Hand-over after the visit to the hobby brand

The customer sells spares and kits for model helicopters and small robots, all made under contract. They want a 9 g micro hobby servo under their own name: a small unit that turns an arm to the angle the receiver asks for. Volume is 500,000 a year.

**It must fit what their buyers already own**
- Host plate: window 23.5 x 12.5 mm with a relief for the lead at one end, and two 2 mm screws 27.6 mm apart. The output axis is 5.5 mm from the window's middle, toward the relief.
- Room: 19 mm below the plate, 15.5 mm above it. On the plate, 36 x 13.5 mm.
- Horns: 4.8 mm spline, 21 teeth, 3 mm deep, held by a 2 mm tapping screw. Linkages hook on 10 to 16 mm from the axis.
- Receiver: 4.8 to 6 V, 1 A at most, 50 Hz pulses with 1.5 ms as centre. JR-type plug for 0.64 mm pins at 2.54 mm, on at least 200 mm of lead.

**Performance at 6 V**
- Stall torque 0.157 N m, and 0.052 N m held for as long as needed.
- 600 degrees a second, unloaded.
- 90 degrees each way. A receiver fault must not drive it round and round.
- 9 g, not counting the lead's wires.
- Works from -30 to +60 °C, indoors and out. No waterproofing asked.

**Money and maker**
- Aim for 1.30 US dollars ex works, lead included. They'll lose the order to market stalls above that.
- The maker is a plastics moulder with a hand assembly line. Its moulds open straight, with no side cores. Its presses fill sections under 0.8 mm only with free-flowing resins.

The designer's answer:

**What the arm asks of motor and gears**

The window is 12.5 mm wide, so I make the case 12 mm wide and 23 mm long. A stock brushed motor of 10 x 8 x 12 mm fits inside. It gives 1 mN m at stall and 30,000 rpm free on 6 V. A coreless or brushless motor would do more, but the price rules it out.

If the losses in lead, bridge, teeth and bearings leave 60% of the motor's torque, the stall torque needs a ratio of 0.157 / (0.001 x 0.6) = 262. The speed allows at most 30,000 x 6 / 600 = 300, before drag. I choose 261.6, which runs at 688 degrees a second before drag.

A linkage at 10 mm pulls on the spline with 0.157 / 0.010 = 16 N at stall.

**Folding the train over two axes**

Four spur stages in a row would have centres adding up to 23.7 mm, already longer than the window. So the train folds back and forth between the output axis and a gear pin 6.0 mm in front of it, with the motor 5.7 mm beyond.

Three stages would save a gear, but each would need about 6.4 : 1. The last would then be 7 teeth to 45. At 6.0 mm centres that pinion has a pitch circle of only 1.6 mm, which leaves no useful rim round a 1.2 mm pin.

The stages are 9:48, 9:39, 9:31 and 7:23, with modules 0.2, 0.25, 0.3 and 0.4. Inside 0.9 mm walls the wheels can be about 10 mm across, and they are 9.7 to 10.06. The shells are relieved round the two largest.

**Teeth near their limit**

At stall the last mesh carries 0.157 / 0.0046 = 34 N. Its wheel is 4.5 mm wide, so with a form factor of 0.3 the root bears 34 / (4.5 x 0.4 x 0.3) = 63 MPa, and 68 with its notch. That is near the yield of acetal. At the continuous torque it is 23 MPa.

Brass would be safer. But four wheels about 9.3 mm across and 8.5 mm wide in total hold 0.58 cm³, or 4.9 g of brass, over half the mass allowed. It would also break the price. I keep plastic, and the controller drops to a third of the drive after one second of stall.

The forces grow along the train, so the wheel widths do too: 0.8, 1.0, 2.2 and 4.5 mm. The second, third and output gears are acetal, in a free-flowing grade. The pinion and first gear, with the finest teeth, are nylon. All are moulded; at this volume cutting teeth would cost too much.

The gear pin is a hardened 1.2 mm dowel. As a beam 9.7 mm between supports, with 38 N along the line of action 2.4 mm from the upper one, it bears about 400 MPa. Soft steel would bend.

**Holding the output straight**

A ball bearing would turn more freely, but the price decides for a plain one: a sleeve in the top cover, 4.88 mm bore for a 4.8 mm journal, bearing over 3.1 mm. If it took both the tooth force and the horn's pull, the pressure would be 54 / (4.8 x 3.1) = 3.6 MPa. The sleeve reaches down into a groove of the wheel, close to the tooth load.

Below, the output sits on the potentiometer's 1.4 mm brass shaft and grips its flat. The sensor therefore reads the output directly; a geared sensor would add a mesh and its play. The cost is a highly stressed shaft.

A lug on the output wheel meets two ribs in the tower at 95 degrees each way. It sits on top, since no shell can reach between the wheels below. The potentiometer's track covers 210 degrees, more than the 190 between stops.

**A column of motor, board and lead**

The motor can't lie across the case: its body alone is 12 mm long. It stands upright, shaft up. From the underside the stack is a 1.0 mm floor, 1.1 mm of lead, a 0.8 mm board and 12 mm of motor, which puts the deck's underside at 14.9 mm. The potentiometer hangs under the same deck.

A board on edge would need five inner wires, so ten hand-soldered joints. Lying flat, the board takes the motor's two tags and the sensor's three legs directly: five joints. This too follows from the price. The board carries a microcontroller, a 3.3 V regulator and an H-bridge rated 1.8 A, against the motor's 0.6 A at stall.

The three 1.1 mm wires are soldered under the board and leave by a notch at the rear. A tongue pinches them by 0.25 mm, so a tug doesn't go straight to the pads.

**Three shells that open straight**

Two halves split along the axes would cut the output bearing and both pin seats in two. Three shells stacked upward keep each bore whole, and every one draws from a straight mould. The middle case has the deck, the top cover the bearing and mounting tabs, the bottom cover the board's room.

ABS is the cheap choice, but the maker can't fill the sleeve's 0.65 mm wall or the 0.7 mm lips in it, and at the sleeve and the rear lip the wheels leave no room for more. PA6 fills them and is a good bearing for acetal. It takes up moisture, which moves the gear centres by about 0.015 mm over the seasons.

Four bought 1 x 20 mm screws run from the bottom cover through the middle case into the top cover.

**Putting it together, and opening it**

1. Latch the potentiometer under the deck. Press the pinion on the motor and push the motor in from below; a peg in its index hole fixes the polarity.
2. Press in the gear pin. Drop the first gear on it, the second on the brass shaft, then the third on the pin.
3. Press on the output gear with an anvil under the brass shaft. Grease the teeth and fit the top cover.
4. Fit the programmed board with its lead, and solder it.
5. Fit the bottom cover, screws and labels.

Lifting the side label's lower edge and taking out four screws opens it. Changing the motor means unsoldering the board.

**Check against the hand-over note**

- Window: met. 23.0 x 12.1 mm over the side label, in 23.5 x 12.5.
- Room: met. 16.9 of 19 mm below the plate, 14.0 of 15.5 above, 32.5 x 12 of 36 x 13.5 on it.
- Axis, spline and plug: met. 5.5 mm off the middle; 4.8 mm, 21 teeth and 3.0 mm deep, with a 1.6 mm hole for the horn's screw; three sockets at 2.54 mm. Host screws: 27.6 mm apart, met; the holes are 2.2 mm, as 2.0 mm would leave a 2 mm screw no clearance.
- Lead: met, over 230 mm outside the case, for 200.
- Mass: 9.06 g by estimate (shells 3.1, motor 3.0, potentiometer 0.6, gears and pin 0.96, board 0.4, screws and labels 0.6, plug 0.4). Missed by 0.06 g, before the fuse and diode. The shells must lose that much and more; then to be weighed.
- Stall torque: 0.157 N m by calculation, to be tested; missed in the heat. Teeth are near yield at room temperature and would exceed it at 60 °C. Acetal then yields at about 50 MPa, so the controller, going by its chip's own thermometer, lowers stall there to 0.157 x 50 / 68 = 0.12 N m. Wider wheels would help in both, but add to a mass already over 9 g; will the customer accept this? The second gear's pinion carries 0.157 x 7 / 23 / 0.00465 = 10.3 N at stall, so its root bears 10.3 / (2.2 x 0.3 x 0.3) = 52 MPa. Moist nylon yields at about 45, and lower in the heat, so this gear is acetal too. By the same sum the first gear's pinion bears 38 MPa, and 29 at 0.12 N m; whether nylon stands that at 60 °C is to be tested. If not, it becomes acetal. The brass shaft may see 290 MPa with a 10 mm linkage, against a yield of 310; this estimate needs a test first, and a steel shaft if it bends.
- Holding 0.052 N m: not shown. The last wheel's 23 MPa is under the 50 of a short load at 60 °C, but a lasting one makes acetal creep; its creep strength there must be looked up, and the wheel widened if that is lower. The winding loses about 0.2² x 10 = 0.4 W; heating to be tested.
- Speed: 688 degrees a second less drag; 600 to be tested.
- Travel: met, 90 degrees driven and stopped at 95. A run into the stop at full speed loads it beyond the stall torque, so the teeth may yield. The controller drives only to 90, but the stop needs some give, to be worked out from the rotor's energy and tested.
- Supply: 0.6 A for the motor at stall, within 1 A. At 4.8 V the 3.3 V regulator keeps 1.5 V in hand. Reversing at full speed could briefly double the motor's 0.6 A. As 1.2 A is too much, the controller first shorts the motor to brake it almost to a standstill, then reverses it at about 6 / 10 = 0.6 A. At -30 °C the winding falls from 10 to about 8 ohms, which makes that 0.75 A. Reversing and pulse control are to be tested on the chip.
- -30 to +60 °C: to be tested, grease drag in the cold above all.
- Moulds: met, no side cores. Filling the acetal teeth and the pinions' rims, from motor to third gear only about 0.2, 0.3, 0.4 and 0.45 mm thick between bore and tooth roots, is to be tested. All three acetal gears are moulded in a free-flowing grade.
- Price: not costed, so 1.30 dollars isn't shown; parts, moulding and handwork must be added up before release. The stock motor, plastic gears, plain bearings and a board without inner wires serve it.

Accepted weak spots: a little over 2 degrees of free play at the horn by estimate, no holding without power, and no seals.

Not acceptable: no fuse or guard against reversed supply, since a battery could burn the board or lead. The board must get a resettable fuse and, behind it, a diode that trips it on reversed supply; ratings and cost have to be worked out.

To the customer: release waits for the fuse and diode, which the model that follows doesn't have yet, for the mass and the price, and for your answer on torque in the heat.

design.py (build123d, millimetres) builds the pieces and their assembly, and ends with product, the parts list, where each made piece names the folder of its shop programs. Its other words: bodies: what moves as one, the first standing still; joins: how the copies of a body hold; joints: a tree, each at 0 in the pose drawn; stops: copies that meet at the end of a range; couples: gears, screws, belts and cables; cables: drawn only; order: each copy with the way it comes from, and how far; show: about six seconds of the product at work; yearly: how many are made in a year; spec: the ratings, loads, sizes and flows of such a product; drives: what moves each axis; tolerances: datums, sizes and fits that matter, by piece. Part 1 of 2:

FILE: design.py
"""9 g micro servo: three moulded shells, a four-stage spur train, motor, potentiometer, control board and lead."""

from math import acos, cos, pi, radians, sin, tan

from build123d import *


# Case. Heights count from its underside; +x is the rear, with the tower and the lead.
LENGTH, WIDTH = 23.0, 12.0
LOWER_SEAM, UPPER_SEAM, SHOULDER, TOWER_TOP = 5.4, 16.9, 23.8, 27.9
CORNER, TOP_CORNER, EDGE, FINE_EDGE, BLEND = 0.7, 0.4, 0.25, 0.15, 0.2
DRAFT = 0.5
SLOPE = tan(radians(DRAFT))
WALL, FLOOR, DECK, ROOF = 0.9, 1.0, 0.9, 1.1
ROOM_CORNER, ROOT = 0.4, 0.2  # inside radii
DECK_TOP = 15.8  # sunk under the upper seam, which gives the wheels their width
DECK_UNDER, CEILING, TOWER_CEILING = DECK_TOP - DECK, SHOULDER - ROOF, TOWER_TOP - WALL
TOWER_D, LOBE_D, LOBE_BLEND = 11.85, 5.6, 0.4
TOWER_BORE, LOBE_BORE = 10.1, 4.1
# Mounting tabs of the 9 g servo pattern, for 2 mm screws
TAB_SPAN, TAB_THICK, TAB_PITCH, TAB_HOLE, TAB_SLOT = 32.5, 2.3, 27.6, 2.2, 1.3
# Foil labels, without their lettering
LABEL_THICK, LABEL_CORNER = 0.1, 0.2
SIDE_LABEL, SIDE_LABEL_Z = (20.8, 10.6), 10.6
TOP_LABEL, TOP_LABEL_X = (6.2, 9.6), -7.3
RECESS, RECESS_DEEP = (6.7, 10.1), 0.2

# Fits: on the diameter, but for the seams
END_PLAY, BORE_PLAY, JOURNAL_PLAY, PILOT_PLAY = 0.15, 0.04, 0.08, 0.02
CRUSH, PRESS, LIGHT_PRESS = 0.1, 0.04, 0.02
SEAM_PLAY = 0.05
LEAD_IN = 0.3

# Seams and case screws
STEP_WIDE, STEP_DEEP, RIM_GAP = 0.45, 0.7, 0.1  # the lower seam seats on its step, so the screws clamp through their posts
SPIGOT_Z, SKIRT_Z = LOWER_SEAM - STEP_DEEP, LOWER_SEAM + RIM_GAP
LIP_THICK, LIP_HIGH, LIP_LONG, SIDE_LIP_X = 0.7, 0.8, 4.0, -6.2  # lips that locate the top cover
END_LIP_X = LENGTH / 2 - (UPPER_SEAM - SKIRT_Z) * SLOPE - SEAM_PLAY
SCREW_D, SCREW_LENGTH, SCREW_HEAD, SCREW_CROSS = 1.0, 20.0, (1.9, 0.83), (1.1, 0.25, 0.5)
SCREW_X, SCREW_Y = 10.0, 4.5
SCREWS = [(i * SCREW_X, j * SCREW_Y) for i in (-1, 1) for j in (-1, 1)]
FRONT_SCREWS, REAR_SCREWS = SCREWS[:2], SCREWS[2:]
SCREW_CLEAR, SCREW_PILOT, HEAD_POCKET, CHANNEL = 1.2, 0.8, 2.0, 1.3
SCREW_SEAT, PILOT_FROM, PILOT_TO = 1.0, 17.6, 21.8
POST, LEDGE = 1.15, 2.2  # radii round a screw: of its post, and under the board

# Gear train, 261.6 : 1. Each stage: module, teeth of the pinion, teeth of the wheel, profile shift.
# The shift thickens a pinion's teeth and thins its wheel's, so the centres stay standard and both are about as strong.
STAGES = [(0.2, 9, 48, 0.5), (0.25, 9, 39, 0.6), (0.3, 9, 31, 0.4), (0.4, 7, 23, 0.3)]
# Diameters of pinion and wheel: over the tips, and at the feet of the flanks, where the full round of the root begins.
# The contact ratios are 1.39, 1.32, 1.30 and 1.21, and stay over 1 until the centres have opened by 0.1.
TIPS = [(2.34, 9.9), (2.96, 10.06), (3.49, 9.7), (3.77, 9.74)]
FEET = [(1.56, 9.13), (2.0, 9.15), (2.45, 8.66), (2.52, 8.49)]
PRESSURE_ANGLE, BACKLASH = 25, 0.03
CENTRES = [module * (pinion + wheel) / 2 for module, pinion, wheel, _ in STAGES]
RATIOS = [wheel / pinion for _, pinion, wheel, _ in STAGES]
OUTPUT_X = 5.5
PIN_X = OUTPUT_X - CENTRES[3]
MOTOR_X = PIN_X - CENTRES[0]
FACES, DECK_GAP, WHEEL_GAP, TIP_GAP = [0.8, 1.0, 2.2, 4.5], 0.3, 0.35, 0.17  # widths of the four wheels, and the room under and round them
GEAR_1_Z, GEAR_2_Z, GEAR_3_Z, OUTPUT_Z = (DECK_TOP + DECK_GAP + WHEEL_GAP * k + sum(FACES[:k]) for k in range(4))
TRAIN_TOP = OUTPUT_Z + FACES[3]
GEAR_2_FLOAT = 0.2  # a hard push on the horn closes it, and then goes through this gear into the deck
GEAR_3_GROOVE, OUTPUT_GROOVE, GROOVE_DRAFT = (1.4, 2.7, 1.0), (1.6, 2.6, 1.4), 5  # coring: inner and outer radius, depth
GATES, GATE_CIRCLE, GATE_DIMPLE = 3, 3.45, (1.0, 0.3)  # sunk gates under each wheel: number, radius, size of a dimple
PINION_Z, PINION_COLLAR, PINION_FACE = 15.55, (2.6, 0.4), 1.4  # the first gear traps the collar
PIN_D, PIN_LENGTH, PIN_Z, PIN_END_ROOM = 1.2, 14.0, 13.2, 0.1
PIN_BOSS, PIN_BOSS_Z, PIN_SEAT = 2.8, 12.5, 2.6
GEAR_2_SEAT, SEAT_CUT = 4.8, 0.8  # a ring on the deck, cut back toward the first gear

# Output: 21-tooth 4.8 mm micro servo spline, with a pilot for the 2 mm horn screw
SPLINE_D, SPLINE_ROOT, SPLINE_TEETH, SPLINE_GAP_ANGLE, SPLINE_TOP = 4.8, 4.4, 21, 100, 30.9
HORN_PILOT, HORN_PILOT_DEEP = 1.6, 4.8
SLEEVE_D, SLEEVE_Z = 6.2, 24.5  # the plain bearing reaches down into the wheel, close to the tooth load
TRAVEL, OVERTRAVEL = 90, 5  # each way: as driven, and from there to the stop
LUG_RADIUS, LUG_ANGLE, STOP_ANGLE = 4.8, 2 * 360 / STAGES[3][2], 20  # the lug fills two gaps that never mesh

# Motor: flat-sided can, its flats across the case
MOTOR_D, MOTOR_FLATS, MOTOR_LENGTH, CAN_WALL = 10.0, 8.0, 12.0, 0.4
CAP_LENGTH, CAP_SPIGOT, VENT_D, VENT_PITCH = 1.5, 0.6, 1.0, 6.0
INDEX_X, INDEX_HOLE, INDEX_PEG = -2.8, 1.1, (0.9, 0.6)  # the can seats one way round only, which fixes its polarity
MOTOR_SHAFT, MOTOR_SHAFT_FLAT, MOTOR_SHAFT_OUT = 1.0, 0.85, 2.5
MOTOR_NOSE, MOTOR_TAIL = (3.5, 0.6), (2.6, 0.7)  # bearing bosses
ARMATURE_D, ARMATURE_Z, ARMATURE_LENGTH, AIR_GAP = 6.2, -4.5, 5.0, 0.2
ARMATURE_HUB, POLE, POLE_SHOE, POLE_ANGLE = 2.0, 1.2, 0.5, 100
MAGNET_LENGTH, COIL_THICK, COIL_LENGTH = 7.0, 0.7, 1.25
COMMUTATOR_D, BRUSH, BRUSH_Z = 1.6, (0.1, 3.9, 0.6), -8.8
TAG, TAG_Y = (0.8, 0.2), 3.3
PARTITION, POCKET_PLAY = 1.0, 0.1  # from the can's flat
RIB_RADIUS, RIB_PITCH, RIB_Z, RIB_POINT = 0.4, 3.6, 7.5, 1.5  # crush ribs that hold the can square

# Potentiometer, gripped under the deck by four crush ribs and latched by two hooks
POT_BODY, POT_CORNER, POT_TAIL, POT_BUSH = (9.0, 7.4, 3.5), 1.3, (6.5, 6.0, 1.0), 3.0
POT_SHAFT, POT_FLAT, POT_KEY, POT_SHAFT_TOP = 1.4, 1.1, 1.5, 24.2  # shaft, size over its flat, length of the flat, its end
POT_ROOM, POT_FLOOR, POT_HUB, POT_PLAY = 6.4, 0.8, 2.4, 0.06
TRACK, TRACK_ANGLE, WIPER_DISC, WIPER = (1.8, 2.9, 0.2), 210, 0.4, (0.6, 0.2)
HOOK, HOOK_Y, BARB, HOOK_WINDOW = (2.0, 0.5), 3.9, (0.4, 0.9), (2.2, 1.05)
BARB_ROOM = 0.2  # under the square barbs: the output lands on the second gear before they are loaded
CHEEK_PITCH, CHEEK_Y, CHEEK_Z = 5.5, 3.95, 10.4  # ribs of the side walls that carry the crush ribs
LEG, LEG_X, LEG_PITCH = (0.4, 0.5), -0.6, 2.0

# Control board: crush pips press it against the motor's end cap and two feet of the middle case
BOARD, BOARD_CORNER, BOARD_HOLE = (20.4, 9.6, 0.8), 2.3, 3.0
TAG_HOLE, LEG_HOLE, PIN_OUT, PIN_POINT = 1.2, 1.0, 0.7, 0.1  # tags and legs end in a point, which finds its hole
BOARD_Z = DECK_UNDER - MOTOR_LENGTH - BOARD[2]
PIP, PIP_X, PIP_Y = (0.7, 0.25, 0.3), OUTPUT_X + CHEEK_PITCH / 2, 4.1  # a pip's foot, tip and height
LEDGE_Z = BOARD_Z + CRUSH / 2 - PIP[2]
PAD_X, PAD_PITCH = 8.0, 1.5  # solder pads of the lead, under the board

# Lead and JR-type plug, for 0.64 mm square pins at 2.54 mm
WIRE = 1.1
SQUEEZE = 0.25  # of the insulation, under the tongue
NOTCH_WIDE, NOTCH_Z, NOTCH_DRAFT = 3.4, BOARD_Z - WIRE, 3
PLUG, PLUG_COLLAR, PLUG_BEVEL, PLUG_PITCH = (12.5, 7.4, 2.7), (4.0, 7.8), 0.4, 2.54
PLUG_AT, PLUG_TURN = (45.8, 8.8, 0), 47
PLUG_CELL, PIN_ENTRY, LATCH, LATCH_WINDOW = 1.8, 1.5, (1.4, 1.2, 0.4), 1.5
SOCKET, SOCKET_WALL, SOCKET_BOX, CRIMP = 1.7, 0.2, (6.8, 11.7), (1.2, 4.4)  # box and crimp: from and to
# The lead's two loops: x, y, z of the red wire, and how far the ribbon is rolled up on edge
LEAD_WAY = [
    (16.8, -1.7, 3.0, 20), (20.8, -4.6, 3.7, 45), (27.6, -6.8, 5.9, 70), (35.3, -4.3, 7.9, 75), (40.5, 2.1, 8.6, 85),
    (42.7, 9.9, 8.3, 90), (40.1, 17.3, 7.8, 85), (34.4, 21.4, 6.6, 85), (25.7, 23.3, 5.0, 85), (15.8, 21.2, 4.0, 85),
    (11.4, 14.1, 2.7, 80), (14.8, 6.0, 1.8, 65), (19.4, 2.2, 1.4, 45), (25.8, 0.2, 1.6, 30), (34.3, -1.3, 1.4, 35),
    (41.3, 2.8, 3.9, 50), (43.9, 7.4, 5.2, 75), (45.0, 13.4, 5.9, 85), (43.1, 19.8, 5.8, 90), (37.1, 24.6, 5.2, 90),
    (27.6, 25.7, 4.2, 90), (15.2, 22.8, 3.2, 90), (9.5, 14.8, 2.3, 90), (13.7, 4.6, 1.7, 85), (18.4, -0.4, 2.2, 70),
    (26.4, -2.4, 3.9, 50), (33.8, 0.6, 4.0, 25), (41.4, 5.7, 2.0, 0),
]

UP, DOWN = (0, 0, 1), (0, 0, -1)
ON_BASE = (Align.CENTER, Align.CENTER, Align.MIN)
UNDER_TOP = (Align.CENTER, Align.CENTER, Align.MAX)


def level(z, x=0):
    """A sketch plane at that height, its origin on the axis at x."""
    return Plane(origin=(x, 0, z))


def edges_at(part, z):
    return part.edges().filter_by(Plane.XY).filter_by_position(Axis.Z, z - 0.01, z + 0.01)


def from_below(x, y, z):
    """The place of a hole that is sunk upward."""
    return Location((x, y, z), (180, 0, 0))


def lead_in_hole(diameter, depth):
    """A bore with a steep lead-in, which leaves the face round it wide."""
    CounterSinkHole(diameter / 2, diameter / 2 + LEAD_IN * tan(radians(30)), depth, 60)


def polar(radius, angle):
    return Vector(radius * cos(angle), radius * sin(angle))


def teeth_outline(module, teeth, shift, tip_d, foot_d, first_tooth):
    """Involute teeth with fully rounded roots; one tooth points along first_tooth."""
    pressure = radians(PRESSURE_ANGLE)
    base, tip, foot = module * teeth / 2 * cos(pressure), tip_d / 2, foot_d / 2

    def half_tooth(radius):
        roll = acos(min(base / radius, 1))
        return (pi / 2 + 2 * shift * tan(pressure) - BACKLASH / 2 / module) / teeth + tan(pressure) - pressure - (tan(roll) - roll)

    radii = [foot + (tip - foot) * (k / 7) ** 1.5 for k in range(8)]
    pitch, edges = 2 * pi / teeth, []
    for k in range(teeth):
        middle = radians(first_tooth) + k * pitch
        rising = Edge.make_spline([polar(r, middle - half_tooth(r)) for r in radii])
        falling = Edge.make_spline([polar(r, middle + half_tooth(r)) for r in reversed(radii)])
        edges += [
            rising,
            Edge.make_three_point_arc(rising @ 1, polar(tip, middle), falling @ 0),
            falling,
            Edge.make_tangent_arc(falling @ 1, falling % 1, polar(foot, middle + pitch - half_tooth(foot))),
        ]
    return Face(Wire(edges))


def pinion_outline(stage, toward):
    """A stage's pinion, with a tooth toward its wheel."""
    module, teeth, _, shift = STAGES[stage]
    return teeth_outline(module, teeth, shift, TIPS[stage][0], FEET[stage][0], toward)


def wheel_outline(stage, toward):
    """A stage's wheel, with a gap toward its pinion."""
    module, _, teeth, shift = STAGES[stage]
    return teeth_outline(module, teeth, -shift, TIPS[stage][1], FEET[stage][1], toward + 180 / teeth)


def plan_outline(inset, length=LENGTH):
    """The case's outline, set in all round."""
    with BuildSketch() as plan:
        RectangleRounded(length - 2 * inset, WIDTH - 2 * inset, TOP_CORNER)
    return plan.sketch


def room_outline(post, wall=WALL, front=None):
    """The inside of a shell, or its part behind front, less a screw post of that radius in each corner."""
    reach = 2  # a post runs on into both walls
    rear, side = LENGTH / 2 - wall, WIDTH / 2 - wall
    front = -rear if front is None else front
    with BuildSketch() as room:
        with Locations((front, 0)):
            Rectangle(rear - front, 2 * side, align=(Align.MIN, Align.CENTER))
        with GridLocations(2 * (SCREW_X + reach), 2 * (SCREW_Y + reach), 2, 2):
            RectangleRounded(2 * (reach + post), 2 * (reach + post), post, mode=Mode.SUBTRACT)
        fillet([v for v in room.vertices() if min(rear - abs(v.X), side - abs(v.Y)) < 0.01], ROOM_CORNER)
    return room.sketch


def channels_outline():
    """The ways of the two front screws: they open into the motor's room, so that no thin web stands between."""
    with BuildSketch() as channels:
        for x, y in FRONT_SCREWS:
            screw = Vector(x - MOTOR_X, y)
            SlotCenterPoint(screw * 0.75, screw, CHANNEL)
    return channels.sketch


def pocket_outline(flats, across):
    """The motor's pocket: round with a flat in front, square with round corners toward the partition."""
    with BuildSketch() as pocket:
        Circle(across / 2)
        Rectangle(flats, across, align=(Align.MIN, Align.CENTER))
        Rectangle(flats, WIDTH, mode=Mode.INTERSECT)
        fillet(pocket.vertices().group_by(Axis.X)[-1], 2 * WALL)
        fillet(pocket.vertices().group_by(Axis.X)[0], ROOM_CORNER)
    return pocket.sketch


def drafted_room(outline, height):
    """The hollow that a core leaves, rising from its mouth."""
    with BuildPart() as room:
        extrude(outline, height)
        draft(room.faces() - room.faces().filter_by(Plane.XY), Plane.XY, DRAFT)
        fillet(edges_at(room, height), ROOT)
    return room.part


def crush_rib(length):
    """A round rib, pointed at its lower end."""
    with BuildPart() as rib:
        Cylinder(RIB_RADIUS, length, align=ON_BASE)
        Cone(RIB_RADIUS / 4, RIB_RADIUS, RIB_POINT, align=UNDER_TOP)
    return rib.part


def foot_blend(outline, within):
    """The blend round the foot of an upright wall, as far as it lies within the face that the wall stands on."""
    with BuildPart() as blend:
        Box(2 * TAB_SPAN, 2 * TAB_SPAN, BLEND, align=UNDER_TOP)
        extrude(outline, 2 * BLEND, taper=DRAFT)
        fillet([e for e in edges_at(blend, 0) if e.center().length < TAB_SPAN / 2], BLEND)
        extrude(within, 2 * BLEND, mode=Mode.INTERSECT)
    return blend.part


def lobes_outline(tower, lobe):
    """Two circles, round the output and the gear pin, blended where they meet."""
    with BuildSketch() as lobes:
        with Locations((OUTPUT_X, 0)):
            Circle(tower / 2)
        with Locations((PIN_X, 0)):
            Circle(lobe / 2)
        split(bisect_by=Plane.ZX)
        fillet(lobes.vertices().sort_by(Axis.Y)[-1], LOBE_BLEND)
        mirror(about=Plane.ZX)
    return lobes.sketch


def sector_outline(inner, outer, middle, angle):
    ends = [radians(middle + k * angle / 2) for k in (-1, 0, 1)]
    with BuildSketch() as sector:
        with BuildLine():
            outside = ThreePointArc(*[polar(outer, a) for a in ends])
            inside = ThreePointArc(*[polar(inner, a) for a in ends])
            Line(outside @ 0, inside @ 0)
            Line(outside @ 1, inside @ 1)
        make_face()
    return sector.sketch


def flatted_outline(diameter, over_flat):
    """The section of a shaft with one flat, which faces the rear."""
    with BuildSketch() as flatted:
        Circle(diameter / 2)
        with Locations((over_flat, 0)):
            Rectangle(diameter, diameter, mode=Mode.SUBTRACT)
    return flatted.sketch


def groove_outline(inner, outer):
    with BuildSketch() as groove:
        Circle(outer)
        Circle(inner, mode=Mode.SUBTRACT)
    return groove.sketch


def can_outline(inset=0):
    with BuildSketch() as can:
        Circle(MOTOR_D / 2 - inset)
        Rectangle(MOTOR_FLATS - 2 * inset, MOTOR_D + 1, mode=Mode.INTERSECT)
    return can.sketch


def make_top_cover():
    sunk = 2 * EDGE  # the tower starts under the shoulder's rounded edge, and so runs out into the sides
    tab_top, socket_z = UPPER_SEAM + TAB_THICK, TRAIN_TOP + END_PLAY
    with BuildPart() as cover:
        # Tabs
        with BuildSketch(level(UPPER_SEAM)) as tabs:
            Rectangle(TAB_SPAN, WIDTH)
            with GridLocations(TAB_SPAN, 0, 2, 1):
                Rectangle(TAB_SPAN - TAB_PITCH, TAB_SLOT, mode=Mode.SUBTRACT)
            with GridLocations(TAB_PITCH, 0, 2, 1):
                Circle(TAB_HOLE / 2, mode=Mode.SUBTRACT)
            fillet([v for v in tabs.vertices() if abs(v.X) > TAB_SPAN / 2 - 0.01], EDGE)
        extrude(amount=TAB_THICK, taper=DRAFT)
        fillet(edges_at(cover, tab_top), FINE_EDGE)
        # Gearbox, tower and the label's recess
        with BuildSketch(level(UPPER_SEAM)):
            RectangleRounded(LENGTH, WIDTH, TOP_CORNER)
        extrude(amount=SHOULDER - UPPER_SEAM, taper=DRAFT)
        fillet(edges_at(cover, SHOULDER), EDGE)
        with BuildSketch(level(SHOULDER - sunk)):
            add(lobes_outline(TOWER_D, LOBE_D))
        extrude(amount=TOWER_TOP - SHOULDER + sunk, taper=DRAFT)
        fillet(edges_at(cover, TOWER_TOP), EDGE)
        with BuildSketch(level(SHOULDER, TOP_LABEL_X)):
            RectangleRounded(*RECESS, LABEL_CORNER)
        extrude(amount=-RECESS_DEEP, mode=Mode.SUBTRACT)
        # Blends at the roots of the tabs and round the foot of the tower
        with Locations((0, 0, tab_top)):
            add(foot_blend(plan_outline(SEAM_PLAY), plan_outline(EDGE, TAB_SPAN)))
        with Locations((0, 0, SHOULDER)):
            add(foot_blend(lobes_outline(TOWER_D - SEAM_PLAY, LOBE_D - SEAM_PLAY), plan_outline(EDGE + RIM_GAP)))
        # Room for the gears, wider round the second wheel
        with Locations((0, 0, UPPER_SEAM)):
            add(drafted_room(room_outline(POST), CEILING - UPPER_SEAM), mode=Mode.SUBTRACT)
        with BuildSketch(level(UPPER_SEAM, OUTPUT_X)):
            Circle(TIPS[1][1] / 2 + TIP_GAP)
        extrude(amount=GEAR_3_Z + END_PLAY - UPPER_SEAM, taper=DRAFT, mode=Mode.SUBTRACT)
        with BuildSketch(level(CEILING - ROOT)):
            add(lobes_outline(TOWER_BORE, LOBE_BORE))
        extrude(amount=socket_z - CEILING + ROOT, taper=DRAFT, mode=Mode.SUBTRACT)
        # Race of the stop lug, with a rib beyond each end of the travel
        with BuildSketch(level(socket_z, OUTPUT_X)):
            Circle(LUG_RADIUS + ROOT)
            with Locations((PIN_X - OUTPUT_X, 0)):
                Circle(PIN_D / 2 + WALL, mode=Mode.SUBTRACT)
        extrude(amount=TOWER_CEILING - socket_z, mode=Mode.SUBTRACT)
        fillet(edges_at(cover, TOWER_CEILING), ROOT)
        with BuildSketch(level(TOWER_CEILING, OUTPUT_X)):
            for side in (-1, 1):
                add(sector_outline(SPLINE_D / 2, TOWER_BORE / 2 + ROOT, side * (TRAVEL + OVERTRAVEL + (LUG_ANGLE + STOP_ANGLE) / 2), STOP_ANGLE))
        extrude(amount=socket_z - TOWER_CEILING)
        # Output bearing, socket of the gear pin, notches of the end lips and screw pilots
        with BuildSketch(level(TOWER_CEILING, OUTPUT_X)):
            Circle(SLEEVE_D / 2)
        extrude(amount=SLEEVE_Z - TOWER_CEILING, taper=DRAFT)
        with Locations(from_below(OUTPUT_X, 0, SLEEVE_Z)):
            lead_in_hole(SPLINE_D + JOURNAL_PLAY, TOWER_TOP - SLEEVE_Z)
        with Locations(from_below(PIN_X, 0, socket_z)):
            CounterSinkHole((PIN_D + PILOT_PLAY) / 2, PIN_D / 2 + LEAD_IN, PIN_Z + PIN_LENGTH + PIN_END_ROOM - socket_z, 130)
        with BuildSketch(level(UPPER_SEAM)):
            Rectangle(2 * (END_LIP_X + SEAM_PLAY), LIP_LONG + 2 * SEAM_PLAY)
        extrude(amount=LIP_HIGH + RIM_GAP, mode=Mode.SUBTRACT)
        with Locations(*[from_below(x, y, UPPER_SEAM) for x, y in SCREWS]):
            CounterBoreHole(SCREW_PILOT / 2, SCREW_CLEAR / 2, PILOT_FROM - UPPER_SEAM, PILOT_TO - UPPER_SEAM)
    return cover.part


def make_middle_case():
    depth = DECK_UNDER - SPIGOT_Z
    grow = depth * SLOPE  # the pockets are so much wider a side at their mouth
    with BuildPart() as case:
        with BuildSketch(level(SKIRT_Z)):
            RectangleRounded(LENGTH, WIDTH, CORNER)
        extrude(amount=UPPER_SEAM - SKIRT_Z, taper=DRAFT)
        # Spigot of the lower seam
        with BuildSketch(level(SKIRT_Z)):
            add(plan_outline(STEP_WIDE + SEAM_PLAY))
        extrude(amount=SPIGOT_Z - SKIRT_Z)
        chamfer(edges_at(case, SPIGOT_Z), FINE_EDGE)
        # Well over the deck, wider round the first wheel
        with BuildSketch(level(DECK_TOP)):
            add(room_outline(POST, WALL + RIM_GAP))
            with Locations((PIN_X, 0)):
                Circle(TIPS[0][1] / 2 + TIP_GAP)
        extrude(amount=UPPER_SEAM - DECK_TOP, mode=Mode.SUBTRACT)
        # Motor pocket, with two pointed crush ribs on each flat and the index peg
        flats, across = MOTOR_FLATS + 2 * (POCKET_PLAY + grow), MOTOR_D + POCKET_PLAY + 2 * grow
        with Locations((MOTOR_X, 0, SPIGOT_Z)):
            add(drafted_room(pocket_outline(flats, across), depth), mode=Mode.SUBTRACT)
        with BuildSketch(level(SPIGOT_Z, MOTOR_X)):
            add(channels_outline())
        extrude(amount=depth - ROOT, taper=DRAFT, mode=Mode.SUBTRACT)
        with Locations((MOTOR_X, 0, RIB_Z)), GridLocations(MOTOR_FLATS - CRUSH + 2 * RIB_RADIUS, RIB_PITCH, 2, 2):
            add(crush_rib(DECK_TOP - RIB_Z))
        with Locations((MOTOR_X + INDEX_X, 0, DECK_UNDER)):
            Cylinder(INDEX_PEG[0] / 2, INDEX_PEG[1], align=UNDER_TOP)
        chamfer(edges_at(case, DECK_UNDER - INDEX_PEG[1]), FINE_EDGE)
        # Room of the potentiometer, behind the partition
        partition = MOTOR_X + MOTOR_FLATS / 2 + PARTITION - grow
        with Locations((0, 0, SPIGOT_Z)):
            add(drafted_room(room_outline(POST, front=partition), depth), mode=Mode.SUBTRACT)
        # Cheeks with the potentiometer's crush ribs; the rear pair joins the posts and runs on down to the board
        for side in (-1, 1):
            with BuildSketch(level(CHEEK_Z)):
                with Locations((OUTPUT_X - CHEEK_PITCH / 2, side * (CHEEK_Y + WIDTH / 2 - STEP_WIDE) / 2)):
                    Rectangle(WALL, WIDTH / 2 - STEP_WIDE - CHEEK_Y)
            extrude(amount=DECK_TOP - CHEEK_Z, taper=-DRAFT)
            with BuildSketch(level(SPIGOT_Z)):
                with Locations((PIP_X - WALL / 2, side * (CHEEK_Y + WIDTH / 2 - WALL + ROOT) / 2)):
                    Rectangle(SCREW_X - PIP_X, WIDTH / 2 - WALL + ROOT - CHEEK_Y, align=(Align.MIN, Align.CENTER))
            extrude(amount=DECK_TOP - SPIGOT_Z, taper=-DRAFT)
            with BuildSketch(level(SPIGOT_Z)):
                with Locations((PIP_X, side * (CHEEK_Y + WALL / 2))):
                    Rectangle(WALL, WALL)
            extrude(amount=BOARD_Z + BOARD[2] - SPIGOT_Z, taper=DRAFT)
        with Locations((OUTPUT_X, 0, CHEEK_Z + RIB_POINT)), GridLocations(CHEEK_PITCH, POT_BODY[1] - CRUSH + 2 * RIB_RADIUS, 2, 2):
            add(crush_rib(DECK_TOP - CHEEK_Z - RIB_POINT))
        # Boss of the gear pin
        with BuildSketch(level(DECK_UNDER, PIN_X)):
            Circle(PIN_BOSS / 2)
        extrude(amount=PIN_BOSS_Z - DECK_UNDER)
        # Tongue that fills the notch of the bottom cover and pinches the lead
        tip = NOTCH_Z + WIRE - SQUEEZE
        wide = NOTCH_WIDE + 2 * (SKIRT_Z - NOTCH_Z) * tan(radians(NOTCH_DRAFT)) - END_PLAY
        with BuildSketch(Plane.YZ.offset(LENGTH / 2 - WALL)):
            with Locations((0, SKIRT_Z)):
                Trapezoid(wide, SKIRT_Z - tip, 90 - NOTCH_DRAFT, rotation=180, align=(Align.CENTER, Align.MIN))
        extrude(amount=WALL - SEAM_PLAY)
        fillet(edges_at(case, tip).filter_by(Axis.Y), EDGE)
        # Seats of the first two gears
        with BuildSketch(level(DECK_TOP, PIN_X)):
            Circle(PIN_SEAT / 2)
        extrude(amount=GEAR_1_Z - DECK_TOP)
        with BuildSketch(level(DECK_TOP, OUTPUT_X)):
            add(groove_outline((POT_BUSH + PILOT_PLAY) / 2, GEAR_2_SEAT / 2))
            with Locations((-SEAT_CUT, 0)):
                Rectangle(GEAR_2_SEAT, GEAR_2_SEAT, align=(Align.MAX, Align.CENTER), mode=Mode.SUBTRACT)
        extrude(amount=GEAR_2_Z - DECK_TOP)
        # Lips that locate the top cover: inside its side walls, and in notches under its tabs
        lip_y, lip_top = WIDTH / 2 - WALL - SEAM_PLAY, UPPER_SEAM + LIP_HIGH
        with BuildSketch(level(DECK_TOP, SIDE_LIP_X)):
            with GridLocations(0, 2 * lip_y - LIP_THICK, 1, 2):
                Rectangle(LIP_LONG, LIP_THICK)
        extrude(amount=lip_top - DECK_TOP)
        with BuildSketch(level(UPPER_SEAM)):
            with GridLocations(2 * END_LIP_X - LIP_THICK, 0, 2, 1):
                Rectangle(LIP_THICK, LIP_LONG)
        extrude(amount=LIP_HIGH)
        guides = ((0, END_LIP_X), (1, lip_y), (1, LIP_LONG / 2))
        chamfer([e for e in edges_at(case, lip_top) if any(abs(abs(tuple(e.center())[k]) - at) < 0.01 for k, at in guides)], LEAD_IN)
        # Bores of the three axes, windows for the potentiometer's hooks, screw holes
        for x, pilot in ((MOTOR_X, MOTOR_NOSE[0]), (OUTPUT_X, POT_BUSH)):
            with Locations(from_below(x, 0, DECK_UNDER)):
                CounterSinkHole((pilot + PILOT_PLAY) / 2, pilot / 2 + LEAD_IN, DECK, 130)
        with Locations((PIN_X, 0, GEAR_1_Z)):
            lead_in_hole(PIN_D - PRESS, GEAR_1_Z - PIN_Z)
        with BuildSketch(level(DECK_TOP, OUTPUT_X)):
            with GridLocations(0, 2 * (HOOK_Y - SEAM_PLAY) + HOOK_WINDOW[1], 1, 2):
                Rectangle(*HOOK_WINDOW)
        extrude(amount=-DECK - ROOT, mode=Mode.SUBTRACT)
        with BuildSketch(level(UPPER_SEAM)):
            with Locations(*FRONT_SCREWS):
                Circle(SCREW_CLEAR / 2)
        extrude(amount=DECK_UNDER - ROOT - UPPER_SEAM, mode=Mode.SUBTRACT)
        for end, way in ((UPPER_SEAM, -1), (SPIGOT_Z, 1)):
            with BuildSketch(level(end)):
                with Locations(*REAR_SCREWS):
                    Circle(SCREW_CLEAR / 2)
            extrude(amount=way * (UPPER_SEAM - SPIGOT_Z) / 2, taper=DRAFT, mode=Mode.SUBTRACT)
    return case.part


def make_bottom_cover():
    with BuildPart() as cover:
        with BuildSketch(level(LOWER_SEAM)):
            RectangleRounded(LENGTH, WIDTH, CORNER)
        extrude(amount=-LOWER_SEAM, taper=DRAFT)
        fillet(edges_at(cover, 0), FINE_EDGE)
        # Room for the board, with a ledge in each corner
        with BuildSketch(level(LOWER_SEAM)):
            add(room_outline(POST))
        extrude(amount=LEDGE_Z - LOWER_SEAM, taper=DRAFT, mode=Mode.SUBTRACT)
        with BuildSketch(level(LEDGE_Z)):
            add(room_outline(LEDGE, WALL + (LOWER_SEAM - LEDGE_Z) * SLOPE))
        extrude(amount=FLOOR - LEDGE_Z, taper=DRAFT, mode=Mode.SUBTRACT)
        fillet(edges_at(cover, FLOOR), ROOT)
        # Relief for the motor's end cap, open to the front screws
        with BuildSketch(level(LEDGE_Z, MOTOR_X)):
            add(can_outline(-POCKET_PLAY))
            add(channels_outline())
        extrude(amount=LOWER_SEAM - LEDGE_Z, mode=Mode.SUBTRACT)
        # Crush pips under the board
        with Locations((0, 0, LEDGE_Z)), GridLocations(2 * PIP_X, 2 * PIP_Y, 2, 2):
            Cone(PIP[0] / 2, PIP[1] / 2, PIP[2], align=ON_BASE)
        # Step of the seam and notch of the lead
        with BuildSketch(level(LOWER_SEAM)):
            add(plan_outline(STEP_WIDE))
        extrude(amount=-STEP_DEEP, mode=Mode.SUBTRACT)
        with BuildSketch(level(NOTCH_Z, LENGTH / 2)):
            Rectangle(3 * WALL, NOTCH_WIDE)
        extrude(amount=LOWER_SEAM - NOTCH_Z, taper=-NOTCH_DRAFT, mode=Mode.SUBTRACT)
        # Screw holes with sunk heads
        with Locations(*[from_below(x, y, 0) for x, y in SCREWS]):
            CounterBoreHole(SCREW_CLEAR / 2, HEAD_POCKET / 2, SCREW_SEAT, LOWER_SEAM)
    return cover.part


def wheel_hollows(groove=None):
    """What is sunk into a wheel's underside: the dimples that keep the gates' stubs clear of the wheel below, and its coring."""
    with BuildPart() as hollows:
        if groove:
            extrude(groove_outline(*groove[:2]), groove[2], taper=GROOVE_DRAFT)
            fillet(edges_at(hollows, groove[2]), ROOT)
        with PolarLocations(GATE_CIRCLE, GATES):
            Cylinder(GATE_DIMPLE[0] / 2, GATE_DIMPLE[1], align=ON_BASE)
    return hollows.part


def compound_gear(stage, toward_pinion, toward_wheel, height, shaft, groove=None):
    """The wheel of one stage with the pinion of the next on top, loose on its shaft."""
    with BuildPart() as gear:
        extrude(wheel_outline(stage, toward_pinion), FACES[stage], dir=UP)
        extrude(pinion_outline(stage + 1, toward_wheel), height, dir=UP)
        add(wheel_hollows(groove), mode=Mode.SUBTRACT)
        with Locations(from_below(0, 0, 0)):
            lead_in_hole(shaft + BORE_PLAY, height)
    return gear.part


def make_first_gear():
    return compound_gear(0, 180, 0, GEAR_3_Z - GEAR_1_Z, PIN_D)


def make_second_gear():
    return compound_gear(1, 180, 180, OUTPUT_Z - GEAR_2_FLOAT - GEAR_2_Z, POT_SHAFT)


def make_third_gear():
    return compound_gear(2, 0, 0, TRAIN_TOP - GEAR_3_Z, PIN_D, GEAR_3_GROOVE)


def make_output_gear():
    top, lug, spline, thrust = (z - OUTPUT_Z for z in (SPLINE_TOP, TOWER_CEILING - ROOT, TOWER_TOP, SLEEVE_Z - END_PLAY))
    deep = SPLINE_D - SPLINE_ROOT
    wide = deep * tan(radians(SPLINE_GAP_ANGLE / 2))
    with BuildPart() as gear:
        # Journal and spline
        Cylinder(SPLINE_D / 2, top, align=ON_BASE)
        chamfer(edges_at(gear, top), LEAD_IN)
        with BuildSketch(level(spline)):
            with PolarLocations(SPLINE_ROOT / 2, SPLINE_TEETH):
                Polygon((0, 0), (deep, -wide), (deep, wide), align=None)
        extrude(amount=top - spline, mode=Mode.SUBTRACT)
        with Locations((0, 0, top)):
            CounterSinkHole(HORN_PILOT / 2, HORN_PILOT / 2 + FINE_EDGE, HORN_PILOT_DEEP, 90)
        # Wheel, stop lug, and the groove of the cover's sleeve, whose floor is the thrust face
        extrude(wheel_outline(3, 180), FACES[3], dir=UP)
        extrude(sector_outline(SLEEVE_D / 2, LUG_RADIUS, 0, LUG_ANGLE), lug, dir=UP)
        with BuildSketch(level(thrust)):
            add(groove_outline(SPLINE_D / 2, SLEEVE_D / 2 + END_PLAY))
        extrude(amount=lug - thrust, mode=Mode.SUBTRACT)
        fillet(edges_at(gear, thrust), FINE_EDGE)
        add(wheel_hollows(OUTPUT_GROOVE), mode=Mode.SUBTRACT)
        # Bore: round where the potentiometer's shaft is bent most, then keyed and tight up to the shaft's end
        bore = POT_SHAFT_TOP - OUTPUT_Z
        extrude(flatted_outline(POT_SHAFT - PRESS, POT_FLAT - PRESS), bore, mode=Mode.SUBTRACT)
        with Locations(from_below(0, 0, 0)):
            lead_in_hole(POT_SHAFT, bore - POT_KEY + END_PLAY)
    return gear.part


def make_motor_pinion():
    height = PINION_COLLAR[1] + PINION_FACE
    with BuildPart() as pinion:
        Cylinder(PINION_COLLAR[0] / 2, PINION_COLLAR[1], align=ON_BASE)
        extrude(pinion_outline(0, 0), height, dir=UP)
        extrude(flatted_outline(MOTOR_SHAFT - LIGHT_PRESS, MOTOR_SHAFT_FLAT - LIGHT_PRESS), height, mode=Mode.SUBTRACT)
        chamfer([e for e in edges_at(pinion, 0) if (e @ 0).length < MOTOR_SHAFT], FINE_EDGE)
    return pinion.part


def label(size):
    with BuildPart() as foil:
        with BuildSketch():
            RectangleRounded(*size, LABEL_CORNER)
        extrude(amount=LABEL_THICK)
    return foil.part


def make_side_label():
    return label(SIDE_LABEL)


def make_top_label():
    return label(TOP_LABEL)


def make_control_board():
    with BuildPart() as board:
        with BuildSketch() as outline:
            Rectangle(*BOARD[:2])
            chamfer(outline.vertices(), BOARD_CORNER)
        extrude(amount=BOARD[2])
        with Locations((MOTOR_X, 0)):
            Hole(BOARD_HOLE / 2)
            with GridLocations(0, 2 * TAG_Y, 1, 2):
                Hole(TAG_HOLE / 2)
        with Locations((LEG_X, 0)):
            with GridLocations(0, LEG_PITCH, 1, 3):
                Hole(LEG_HOLE / 2)
    return board.part


def make_gear_pin():
    with BuildPart() as pin:
        Cylinder(PIN_D / 2, PIN_LENGTH, align=ON_BASE)
        chamfer(pin.edges().filter_by(GeomType.CIRCLE), PIN_D / 10)
    return pin.part


def make_case_screw():
    with BuildPart() as screw:
        Cylinder(SCREW_HEAD[0] / 2, SCREW_HEAD[1], align=ON_BASE)
        fillet(edges_at(screw, SCREW_HEAD[1]), 0.35 * SCREW_D)
        with BuildSketch(level(SCREW_HEAD[1])):
            Rectangle(*SCREW_CROSS[:2])
            Rectangle(*SCREW_CROSS[:2], rotation=90)
        extrude(amount=-SCREW_CROSS[2], mode=Mode.SUBTRACT)
        point = 0.8 * SCREW_D
        Cylinder(SCREW_D / 2, SCREW_LENGTH - point, align=UNDER_TOP)
        with Locations((0, 0, point - SCREW_LENGTH)):
            Cone(SCREW_D / 10, SCREW_D / 2, point, align=UNDER_TOP)
    return screw.part


# The motor's parts share one origin, in the middle of its front face.
def make_motor_can():
    with BuildPart() as can:
        extrude(can_outline(), CAP_LENGTH - MOTOR_LENGTH)
        fillet(edges_at(can, 0), LEAD_IN)
        with BuildSketch(level(-CAN_WALL)):
            add(can_outline(CAN_WALL))
        extrude(amount=-MOTOR_LENGTH, mode=Mode.SUBTRACT)
        Cylinder(MOTOR_NOSE[0] / 2, MOTOR_NOSE[1], align=ON_BASE)
        Hole((MOTOR_SHAFT + BORE_PLAY) / 2)
        with GridLocations(0, VENT_PITCH, 1, 2):
            Hole(VENT_D / 2)
        with Locations((INDEX_X, 0)):
            Hole(INDEX_HOLE / 2)
    return can.part


def make_motor_magnet():
    with BuildPart() as magnet:
        with BuildSketch(level(ARMATURE_Z)):
            add(sector_outline(ARMATURE_D / 2 + AIR_GAP, MOTOR_D / 2 - CAN_WALL, 90, POLE_ANGLE))
        extrude(amount=MAGNET_LENGTH / 2, both=True)
    return magnet.part


def make_motor_end_cap():
    with BuildPart() as cap:
        with BuildSketch(level(-MOTOR_LENGTH)):
            add(can_outline())
        extrude(amount=CAP_LENGTH)
        with BuildSketch(level(CAP_LENGTH - MOTOR_LENGTH)):
            add(can_outline(CAN_WALL))
        extrude(amount=CAP_SPIGOT)
        with Locations((0, 0, -MOTOR_LENGTH)):
            Cylinder(MOTOR_TAIL[0] / 2, MOTOR_TAIL[1], align=UNDER_TOP)
        Hole((MOTOR_SHAFT + BORE_PLAY) / 2, MOTOR_LENGTH)
        with BuildSketch():
            with GridLocations(0, 2 * TAG_Y, 1, 2):
                Rectangle(*TAG)
        extrude(amount=-MOTOR_LENGTH, mode=Mode.SUBTRACT)
    return cap.part


def make_motor_brush():
    """A solder tag, with the leaf that bears on the commutator."""
    with BuildPart() as brush:
        with BuildSketch(level(BRUSH_Z)):
            with Locations((0, TAG_Y)):
                Rectangle(*TAG)
        extrude(amount=BOARD_Z - PIN_OUT - DECK_UNDER - BRUSH_Z)
        chamfer(brush.edges().group_by(Axis.Z)[0].filter_by(Axis.Y), (TAG[0] - PIN_POINT) / 2)
        with BuildSketch(level(BRUSH_Z)):
            with Locations((COMMUTATOR_D / 2, TAG_Y + TAG[1] / 2)):
                Rectangle(COMMUTATOR_D / 2, TAG[1], align=(Align.MAX, Align.MAX))
                Rectangle(*BRUSH[:2], align=(Align.MIN, Align.MAX))
        extrude(amount=-BRUSH[2])
    return brush.part


def make_motor_rotor():
    """Shaft with its flat, three-pole armature and commutator."""
    flat_z, rear = PINION_Z - DECK_UNDER, CAP_LENGTH + CAP_SPIGOT - MOTOR_LENGTH
    with BuildPart() as rotor:
        with Locations((0, 0, flat_z)):
            Cylinder(MOTOR_SHAFT / 2, flat_z + MOTOR_LENGTH, align=UNDER_TOP)
        with BuildSketch(level(flat_z)):
            add(flatted_outline(MOTOR_SHAFT, MOTOR_SHAFT_FLAT))
        extrude(amount=MOTOR_SHAFT_OUT - flat_z)
        chamfer(edges_at(rotor, MOTOR_SHAFT_OUT), MOTOR_SHAFT / 10)
        with BuildSketch(level(ARMATURE_Z)):
            Circle(ARMATURE_HUB / 2)
            with PolarLocations(0, 3):
                Rectangle((ARMATURE_D - POLE_SHOE) / 2, POLE, align=(Align.MIN, Align.CENTER))
            for k in range(3):
                add(sector_outline(ARMATURE_D / 2 - POLE_SHOE, ARMATURE_D / 2, 120 * k, POLE_ANGLE))
        extrude(amount=ARMATURE_LENGTH / 2, both=True)
        with Locations((0, 0, rear + END_PLAY / 2)):
            Cylinder(COMMUTATOR_D / 2, -rear - CAN_WALL - END_PLAY, align=ON_BASE)
    return rotor.part


def make_motor_coil():
    with BuildPart() as coil:
        with BuildSketch(Plane.YZ.offset(ARMATURE_HUB / 2)):
            with Locations((0, ARMATURE_Z)):
                RectangleRounded(POLE + 2 * COIL_THICK, ARMATURE_LENGTH + 2 * COIL_THICK, COIL_THICK)
                Rectangle(POLE, ARMATURE_LENGTH, mode=Mode.SUBTRACT)
        extrude(amount=COIL_LENGTH)
    return coil.part


# The potentiometer's parts share one origin, on its axis in the face that seats under the deck.
def make_potentiometer_body():
    bottom, root, top = -POT_BODY[2], POT_FLOOR - POT_BODY[2], DECK + BARB[1]
    with BuildPart() as body:
        with BuildSketch() as outline:
            Rectangle(*POT_BODY[:2])
            chamfer(outline.vertices().group_by(Axis.X)[-1], POT_CORNER)
        extrude(amount=bottom)
        with Locations((0, 0, bottom)):
            Box(*POT_TAIL, align=(Align.MAX, Align.CENTER, Align.MIN))
        Cylinder(POT_BUSH / 2, DECK, align=ON_BASE)
        # Hooks
        back = HOOK_Y + HOOK[1]
        with BuildSketch(Plane.YZ):
            Polygon((0, bottom), (back, bottom), (back, top), (HOOK_Y + FINE_EDGE, top), (HOOK_Y - BARB[0], DECK + BARB_ROOM), (HOOK_Y, DECK + BARB_ROOM), (HOOK_Y, root), (0, root), align=None)
            mirror(about=Plane.YZ)
        extrude(amount=HOOK[0] / 2, both=True)
        # Room of the wiper, bore, slots of the legs
        with Locations((0, 0, root)):
            Cylinder(POT_ROOM / 2, POT_BODY[2] - 2 * POT_FLOOR, align=ON_BASE, mode=Mode.SUBTRACT)
        Hole((POT_SHAFT + BORE_PLAY) / 2)
        with BuildSketch(level(bottom, LEG_X - OUTPUT_X)):
            with GridLocations(0, LEG_PITCH, 1, 3):
                Rectangle(*LEG)
        extrude(amount=POT_FLOOR, mode=Mode.SUBTRACT)
    return body.part


def make_potentiometer_track():
    with BuildPart() as track:
        with BuildSketch(level(POT_FLOOR - POT_BODY[2])):
            add(sector_outline(*TRACK[:2], 0, TRACK_ANGLE))
        extrude(amount=TRACK[2])
    return track.part


def make_potentiometer_shaft():
    """Brass shaft with its flat, and the disc that carries the wiper."""
    flat_z, room = POT_SHAFT_TOP - POT_KEY - DECK_UNDER, POT_BODY[2] - 2 * POT_FLOOR
    with BuildPart() as shaft:
        with Locations((0, 0, flat_z)):
            Cylinder(POT_SHAFT / 2, POT_BODY[2] + flat_z, align=UNDER_TOP)
        with BuildSketch(level(flat_z)):
            add(flatted_outline(POT_SHAFT, POT_FLAT))
        extrude(amount=POT_KEY)
        chamfer(edges_at(shaft, flat_z + POT_KEY), FINE_EDGE)
        with Locations((0, 0, -POT_FLOOR - POT_PLAY)):
            Cylinder(TRACK[1], WIPER_DISC, align=UNDER_TOP)
            Cylinder(POT_HUB / 2, room - 2 * POT_PLAY, align=UNDER_TOP)
            with Locations(((TRACK[0] + TRACK[1]) / 2, 0)):
                Box(*WIPER, room - POT_PLAY - TRACK[2], align=UNDER_TOP)
    return shaft.part


def make_potentiometer_leg():
    top = POT_FLOOR - POT_BODY[2]
    with BuildPart() as leg:
        with BuildSketch(level(top, LEG_X - OUTPUT_X)):
            Rectangle(*LEG)
        extrude(amount=BOARD_Z - PIN_OUT - DECK_UNDER - top)
        chamfer(leg.edges().group_by(Axis.Z)[0].filter_by(Axis.X), (LEG[1] - PIN_POINT) / 2)
    return leg.part


# The plug's parts share one origin, under the middle of the face where the wires go in.
def make_plug_housing():
    length, _, high = PLUG
    with BuildPart() as housing:
        Box(*PLUG, align=(Align.MIN, Align.CENTER, Align.MIN))
        chamfer(edges_at(housing, high).filter_by(Axis.X), PLUG_BEVEL)
        Box(*PLUG_COLLAR, high, align=(Align.MIN, Align.CENTER, Align.MIN))
        with BuildSketch(Plane.YZ):
            with Locations((0, high / 2)), GridLocations(PLUG_PITCH, 0, 3, 1):
                Rectangle(PLUG_CELL, PLUG_CELL)
        extrude(amount=SOCKET_BOX[1], mode=Mode.SUBTRACT)
        # Pin entries, and a latch under each contact
        with BuildSketch(Plane.YZ.offset(length)):
            with Locations((0, high / 2)), GridLocations(PLUG_PITCH, 0, 3, 1):
                Rectangle(PIN_ENTRY, PIN_ENTRY)
        extrude(amount=SOCKET_BOX[1] - length, taper=20, mode=Mode.SUBTRACT)
        with BuildSketch():
            with Locations((PLUG_COLLAR[0], 0)), GridLocations(0, PLUG_PITCH, 1, 3):
                Rectangle(SOCKET_BOX[0] + LATCH_WINDOW - PLUG_COLLAR[0], PLUG_CELL, align=(Align.MIN, Align.CENTER))
                Rectangle(SOCKET_BOX[0] - PLUG_COLLAR[0], LATCH[1], align=(Align.MIN, Align.CENTER), mode=Mode.SUBTRACT)
        extrude(amount=high / 2, mode=Mode.SUBTRACT)
        for k in (-1, 0, 1):
            with BuildSketch(Plane.XZ.offset(k * PLUG_PITCH)):
                with Locations((SOCKET_BOX[0], (high - PLUG_CELL) / 2)):
                    Polygon((-LATCH[0], 0), (0, 0), (0, LATCH[2]), align=None)
            extrude(amount=LATCH[1] / 2, both=True)
    return housing.part


def make_plug_contact():
    """A socket: the box that takes the pin, the crimp round the wire, and the spine between them."""
    middle = PLUG[2] / 2
    with BuildPart() as contact:
        with BuildSketch(Plane.YZ.offset(SOCKET_BOX[0])):
            with Locations((0, middle)):
                Rectangle(SOCKET, SOCKET)
                Rectangle(SOCKET - 2 * SOCKET_WALL, SOCKET - 2 * SOCKET_WALL, mode=Mode.SUBTRACT)
        extrude(amount=SOCKET_BOX[1] - SOCKET_BOX[0])
        with BuildSketch(Plane.YZ.offset(CRIMP[0])):
            with Locations((0, middle)):
                Circle(WIRE / 2 + SOCKET_WALL)
                Circle(WIRE / 2, mode=Mode.SUBTRACT)
        extrude(amount=CRIMP[1] - CRIMP[0])
        with Locations((CRIMP[0], 0, middle + SOCKET / 2)):
            Box(SOCKET_BOX[0] - CRIMP[0], SOCKET / 2, SOCKET_WALL, align=(Align.MIN, Align.CENTER, Align.MAX))
    return contact.part


MOTOR_PLACE = Location((MOTOR_X, 0, DECK_UNDER))
POT_PLACE = Location((OUTPUT_X, 0, DECK_UNDER))
PLUG_PLACE = Location(PLUG_AT, PLUG_TURN)
SIDE_LABEL_PLACE = Location((0, (SIDE_LABEL_Z - SKIRT_Z) * SLOPE - WIDTH / 2, SIDE_LABEL_Z), (90 - DRAFT, 0, 0))

def wire_way(side):
    """One wire of the ribbon, from its pad through the notch and the loops to its crimp: side 1 is brown, 0 red, -1 orange."""
    z, ahead, into_plug = NOTCH_Z + WIRE / 2, Vector(1, 0, 0), polar(1, radians(PLUG_TURN))
    leaves = Vector(LENGTH / 2, side * WIRE, z)
    enters, crimp = [(PLUG_PLACE * Location((x, side * PLUG_PITCH, PLUG[2] / 2))).position for x in (0, CRIMP[1])]
    middle = [Vector(LENGTH / 2, 0, z), *[Vector(row[:3]) for row in LEAD_WAY], Vector(PLUG_AT) + Vector(0, 0, PLUG[2] / 2)]
    points = []
    for before, here, after, (*_, roll) in zip(middle, middle[1:], middle[2:], LEAD_WAY):
        along = (after - before).normalized()
        left = Vector(0, 0, 1).cross(along).normalized()
        points.append(here + (left * cos(radians(roll)) + along.cross(left) * sin(radians(roll))) * side * WIRE)
    loops = Edge.make_spline([leaves, *points, enters], tangents=[ahead, into_plug], scale=False)
    way = [(Vector(PAD_X, side * PAD_PITCH, z), ahead), (leaves - ahead * WALL, ahead), *[(loops @ (k / 60), loops % (k / 60)) for k in range(61)], (crimp, into_plug)]
    return [["case", list(point), list(direction)] for point, direction in way]


if __name__ == "__main__":
    screw, magnet, brush, coil = make_case_screw(), make_motor_magnet(), make_motor_brush(), make_motor_coil()
    leg, contact = make_potentiometer_leg(), make_plug_contact()
    assembly = Compound(children=[
        Location() * make_middle_case(),  # Middle case-1
        Location() * make_top_cover(),  # Top cover-1
        Location() * make_bottom_cover(),  # Bottom cover-1
        *[from_below(x, y, SCREW_SEAT) * screw for x, y in SCREWS],  # Case screw
        Location((PIN_X, 0, PIN_Z)) * make_gear_pin(),  # Gear pin-1
        Location((MOTOR_X, 0, PINION_Z)) * make_motor_pinion(),  # Motor pinion-1
        Location((PIN_X, 0, GEAR_1_Z)) * make_first_gear(),  # First gear-1
        Location((OUTPUT_X, 0, GEAR_2_Z)) * make_second_gear(),  # Second gear-1
        Location((PIN_X, 0, GEAR_3_Z)) * make_third_gear(),  # Third gear-1
        Location((OUTPUT_X, 0, OUTPUT_Z)) * make_output_gear(),  # Output gear-1
        MOTOR_PLACE * make_motor_can(),  # Motor can-1
        MOTOR_PLACE * make_motor_end_cap(),  # Motor end cap-1
        *[MOTOR_PLACE * Rotation(0, 0, turn) * magnet for turn in (0, 180)],  # Motor magnet
        *[MOTOR_PLACE * Rotation(0, 0, turn) * brush for turn in (0, 180)],  # Motor brush
        MOTOR_PLACE * make_motor_rotor(),  # Motor rotor-1
        *[MOTOR_PLACE * Rotation(0, 0, turn) * coil for turn in (0, 120, 240)],  # Motor coil
        POT_PLACE * make_potentiometer_body(),  # Potentiometer body-1
        POT_PLACE * make_potentiometer_track(),  # Potentiometer track-1
        POT_PLACE * make_potentiometer_shaft(),  # Potentiometer shaft-1
        *[POT_PLACE * Location((0, k * LEG_PITCH, 0)) * leg for k in (-1, 0, 1)],  # Potentiometer leg
        Location((0, 0, BOARD_Z)) * make_control_board(),  # Control board-1
        SIDE_LABEL_PLACE * make_side_label(),  # Side label-1
        Location((TOP_LABEL_X, 0, SHOULDER - RECESS_DEEP)) * make_top_label(),  # Top label-1
        PLUG_PLACE * make_plug_housing(),  # Plug housing-1
        *[PLUG_PLACE * Location((0, k * PLUG_PITCH, 0)) * contact for k in (-1, 0, 1)],  # Plug contact
    ])


def copies(name, count):
    return [f"{name}-{k + 1}" for k in range(count)]


MOTOR = "brushed DC motor 10 x 8 x 12 with index hole, 6 V, 30000 rpm, stall 1 mN m at 0.6 A"
POTENTIOMETER = "servo potentiometer 5k linear, 210 deg, shaft 1.4 with flat"
SERVO_PLUG = "JR-type servo plug, 3 crimp sockets at 2.54 mm, 3 A"
ROTOR = ["Motor rotor-1", *copies("Motor coil", 3)]
STATOR = ["Motor can-1", "Motor end cap-1", *copies("Motor magnet", 2), *copies("Motor brush", 2)]
SENSOR = ["Potentiometer body-1", "Potentiometer track-1", *copies("Potentiometer leg", 3), "Potentiometer shaft-1"]
STALL_TORQUE = 0.157  # N m at 6 V: 1 mN m x 261.6 x 0.6 for the losses in lead, bridge, teeth and bearings
BORE_BAND, PILOT_BAND, CENTRE_ZONE = [-0.025, 0.045], [-0.02, 0.05], 0.095

product = {
    "name": "9 g micro servo",
    "yearly": 500000,
    "pieces": {
        # Nylon makes the cover a plain bearing for the acetal output, and fills lips, bosses and fine teeth of 0.5 to 0.7
        # Its sizes hold for the conditioned state, in which it is assembled; the seasons then move the gears' centres by 0.015.
        "Top cover": {"folder": "top_cover", "material": "PA6", "finish": "#303030 plastic"},
        "Middle case": {"folder": "middle_case", "material": "PA6", "finish": "#303030 plastic"},
        "Bottom cover": {"folder": "bottom_cover", "material": "PA6", "finish": "#303030 plastic"},
        "Motor pinion": {"folder": "motor_pinion", "material": "PA6", "finish": "white plastic"},
        "First gear": {"folder": "first_gear", "material": "PA6", "finish": "white plastic"},
        # From here on the pinions load their teeth beyond moist nylon. The acetal is a free-flowing grade, for the thin teeth and rims.
        "Second gear": {"folder": "second_gear", "material": "acetal (POM)", "finish": "white plastic"},
        "Third gear": {"folder": "third_gear", "material": "acetal (POM)", "finish": "white plastic"},
        "Output gear": {"folder": "output_gear", "material": "acetal (POM)", "finish": "white plastic"},
        "Control board": {"folder": "control_board", "material": "FR4", "finish": "green plastic"},
        "Side label": {"folder": "side_label", "material": "PET", "finish": "#e8b866 plastic"},
        "Top label": {"folder": "top_label", "material": "PET", "finish": "#e8b866 plastic"},
        "Case screw": {"bought": "TAPPING 1x20"},
        "Gear pin": {"bought": "hardened dowel pin 1.2 x 14, ground", "material": "bearing steel 100Cr6", "finish": "steel", "grams": 0.1},
        "Motor can": {"bought": MOTOR, "material": "steel, nickel plated", "finish": "nickel", "grams": 1.2},
        "Motor end cap": {"bought": MOTOR, "material": "PA6", "finish": "black plastic", "grams": 0.2},
        "Motor magnet": {"bought": MOTOR, "material": "ferrite", "finish": "dark grey plastic", "grams": 0.3},
        "Motor brush": {"bought": MOTOR, "material": "phosphor bronze", "finish": "brass", "grams": 0.01},
        "Motor rotor": {"bought": MOTOR, "material": "electrical steel M400-50A", "finish": "steel", "grams": 0.7},
        "Motor coil": {"bought": MOTOR, "material": "copper", "finish": "copper", "grams": 0.1},
        "Potentiometer body": {"bought": POTENTIOMETER, "material": "PA6", "finish": "#6fbf4a plastic", "grams": 0.25},
        "Potentiometer track": {"bought": POTENTIOMETER, "material": "carbon film on phenolic laminate", "finish": "black plastic", "grams": 0.01},
        "Potentiometer shaft": {"bought": POTENTIOMETER, "material": "brass C360", "finish": "brass", "grams": 0.3},
        "Potentiometer leg": {"bought": POTENTIOMETER, "material": "brass C260, tinned", "finish": "tin", "grams": 0.015},
        "Plug housing": {"bought": SERVO_PLUG, "material": "PBT-GF30", "finish": "#303030 plastic", "grams": 0.2},
        "Plug contact": {"bought": SERVO_PLUG, "material": "phosphor bronze", "finish": "tin", "grams": 0.07},
    },
    "bodies": {
        "case": ["Middle case-1"],
        "output": ["Output gear-1", "Potentiometer shaft-1"],
        "third gear": ["Third gear-1"],
        "second gear": ["Second gear-1"],
        "first gear": ["First gear-1"],
        "rotor": [*ROTOR, "Motor pinion-1"],
    },
    "joins": [
        # No press fit is trusted alone: the pin lies between two blind holes, the board presses the motor against the deck,
        # and both gears are driven by a flat, the pinion trapped by the first gear and the output gear by the cover.
        ["Gear pin-1", "Middle case-1", "press"],
        ["Motor can-1", "Middle case-1", "press"],
        ["Potentiometer body-1", "Middle case-1", "snap"],
        ["Motor pinion-1", "Motor rotor-1", "press"],
        ["Output gear-1", "Potentiometer shaft-1", "press"],
        *[[copy, "Control board-1", "solder"] for copy in copies("Motor brush", 2) + copies("Potentiometer leg", 3)],
        ["Side label-1", "Middle case-1", "glue"],
        ["Top label-1", "Top cover-1", "glue"],
    ],
    "joints": [
        {"name": "output", "type": "hinge", "on": "case", "moves": "output", "at": [OUTPUT_X, 0, TOWER_TOP], "axis": UP, "range": [-TRAVEL, TRAVEL]},
        {"name": "third gear", "type": "hinge", "on": "case", "moves": "third gear", "at": [PIN_X, 0, GEAR_3_Z], "axis": UP},
        # The second gear rests on the deck, but turns on the potentiometer's shaft, which moves with the output
        {"name": "second gear", "type": "hinge", "on": "case", "moves": "second gear", "at": [OUTPUT_X, 0, GEAR_2_Z], "axis": UP},
        {"name": "first gear", "type": "hinge", "on": "case", "moves": "first gear", "at": [PIN_X, 0, GEAR_1_Z], "axis": UP},
        {"name": "rotor", "type": "hinge", "on": "case", "moves": "rotor", "at": [MOTOR_X, 0, DECK_UNDER], "axis": UP},
    ],
    "stops": [{"joint": "output", "at": side * (TRAVEL + OVERTRAVEL), "between": ["Output gear-1", "Top cover-1"]} for side in (-1, 1)],
    "couples": [
        {"follows": "third gear", "drive": "output", "ratio": -RATIOS[3], "between": ["Third gear-1", "Output gear-1"]},
        {"follows": "second gear", "drive": "third gear", "ratio": -RATIOS[2], "between": ["Second gear-1", "Third gear-1"]},
        {"follows": "first gear", "drive": "second gear", "ratio": -RATIOS[1], "between": ["First gear-1", "Second gear-1"]},
        {"follows": "rotor", "drive": "first gear", "ratio": -RATIOS[0], "between": ["Motor pinion-1", "First gear-1"]},
    ],
    # Peak is the stall torque at 6 V; a third of it may be held for good. 60 degrees take 0.10 s.
    # At the rated torque no tooth bears more than 23 MPa, the notch of its root included. At stall the last pinion bears 56 and
    # its wheel 68, near the yield of acetal, as in all plastic trains of this size; so the drive falls back to a third after a second.
    "drives": [{"joint": "output", "by": ["Motor can-1", "Motor rotor-1"], "rated": round(STALL_TORQUE / 3, 3), "peak": STALL_TORQUE, "speed": 600, "brake": False}],
    # Rails: VIN, 4.8 to 6 V and 1 A, from the receiver by the red and brown wires (28 AWG) to J1;
    #   +3V3, 5 mA, from regulator U3 to controller U1, the logic of bridge U2 and the potentiometer's track.
    # Motor: 0.6 A at stall, from H-bridge U2 (1.8 A); its two tags are soldered into the board at M1.
    # Potentiometer: its three legs are soldered into the board at RV1; the wiper goes to the converter of U1.
    # Command: pulses at 50 Hz, 1.5 ms for the centre, by the orange wire, through R1 to the capture pin of U1.
    # There is no brake, stop button, fuse or fan; with both inputs low the bridge lets the motor coast.
    # U1's program closes the loop with a dead band of 5 microseconds, brakes ahead of the target and drives no further than the travel.
    # Before it reverses, it shorts the motor through U2 almost to a standstill. In the heat it lowers the stall torque, to 0.12 N m at 60 degrees.
    # The index hole puts the motor's plus tag at +y. Plus there turns the output anticlockwise, which raises the wiper's voltage.
    "cables": [{"d": WIRE, "finish": f"{colour} plastic", "through": wire_way(side)} for side, colour in ((1, "#7d4a42"), (0, "#d23f2e"), (-1, "#dd7630"))],
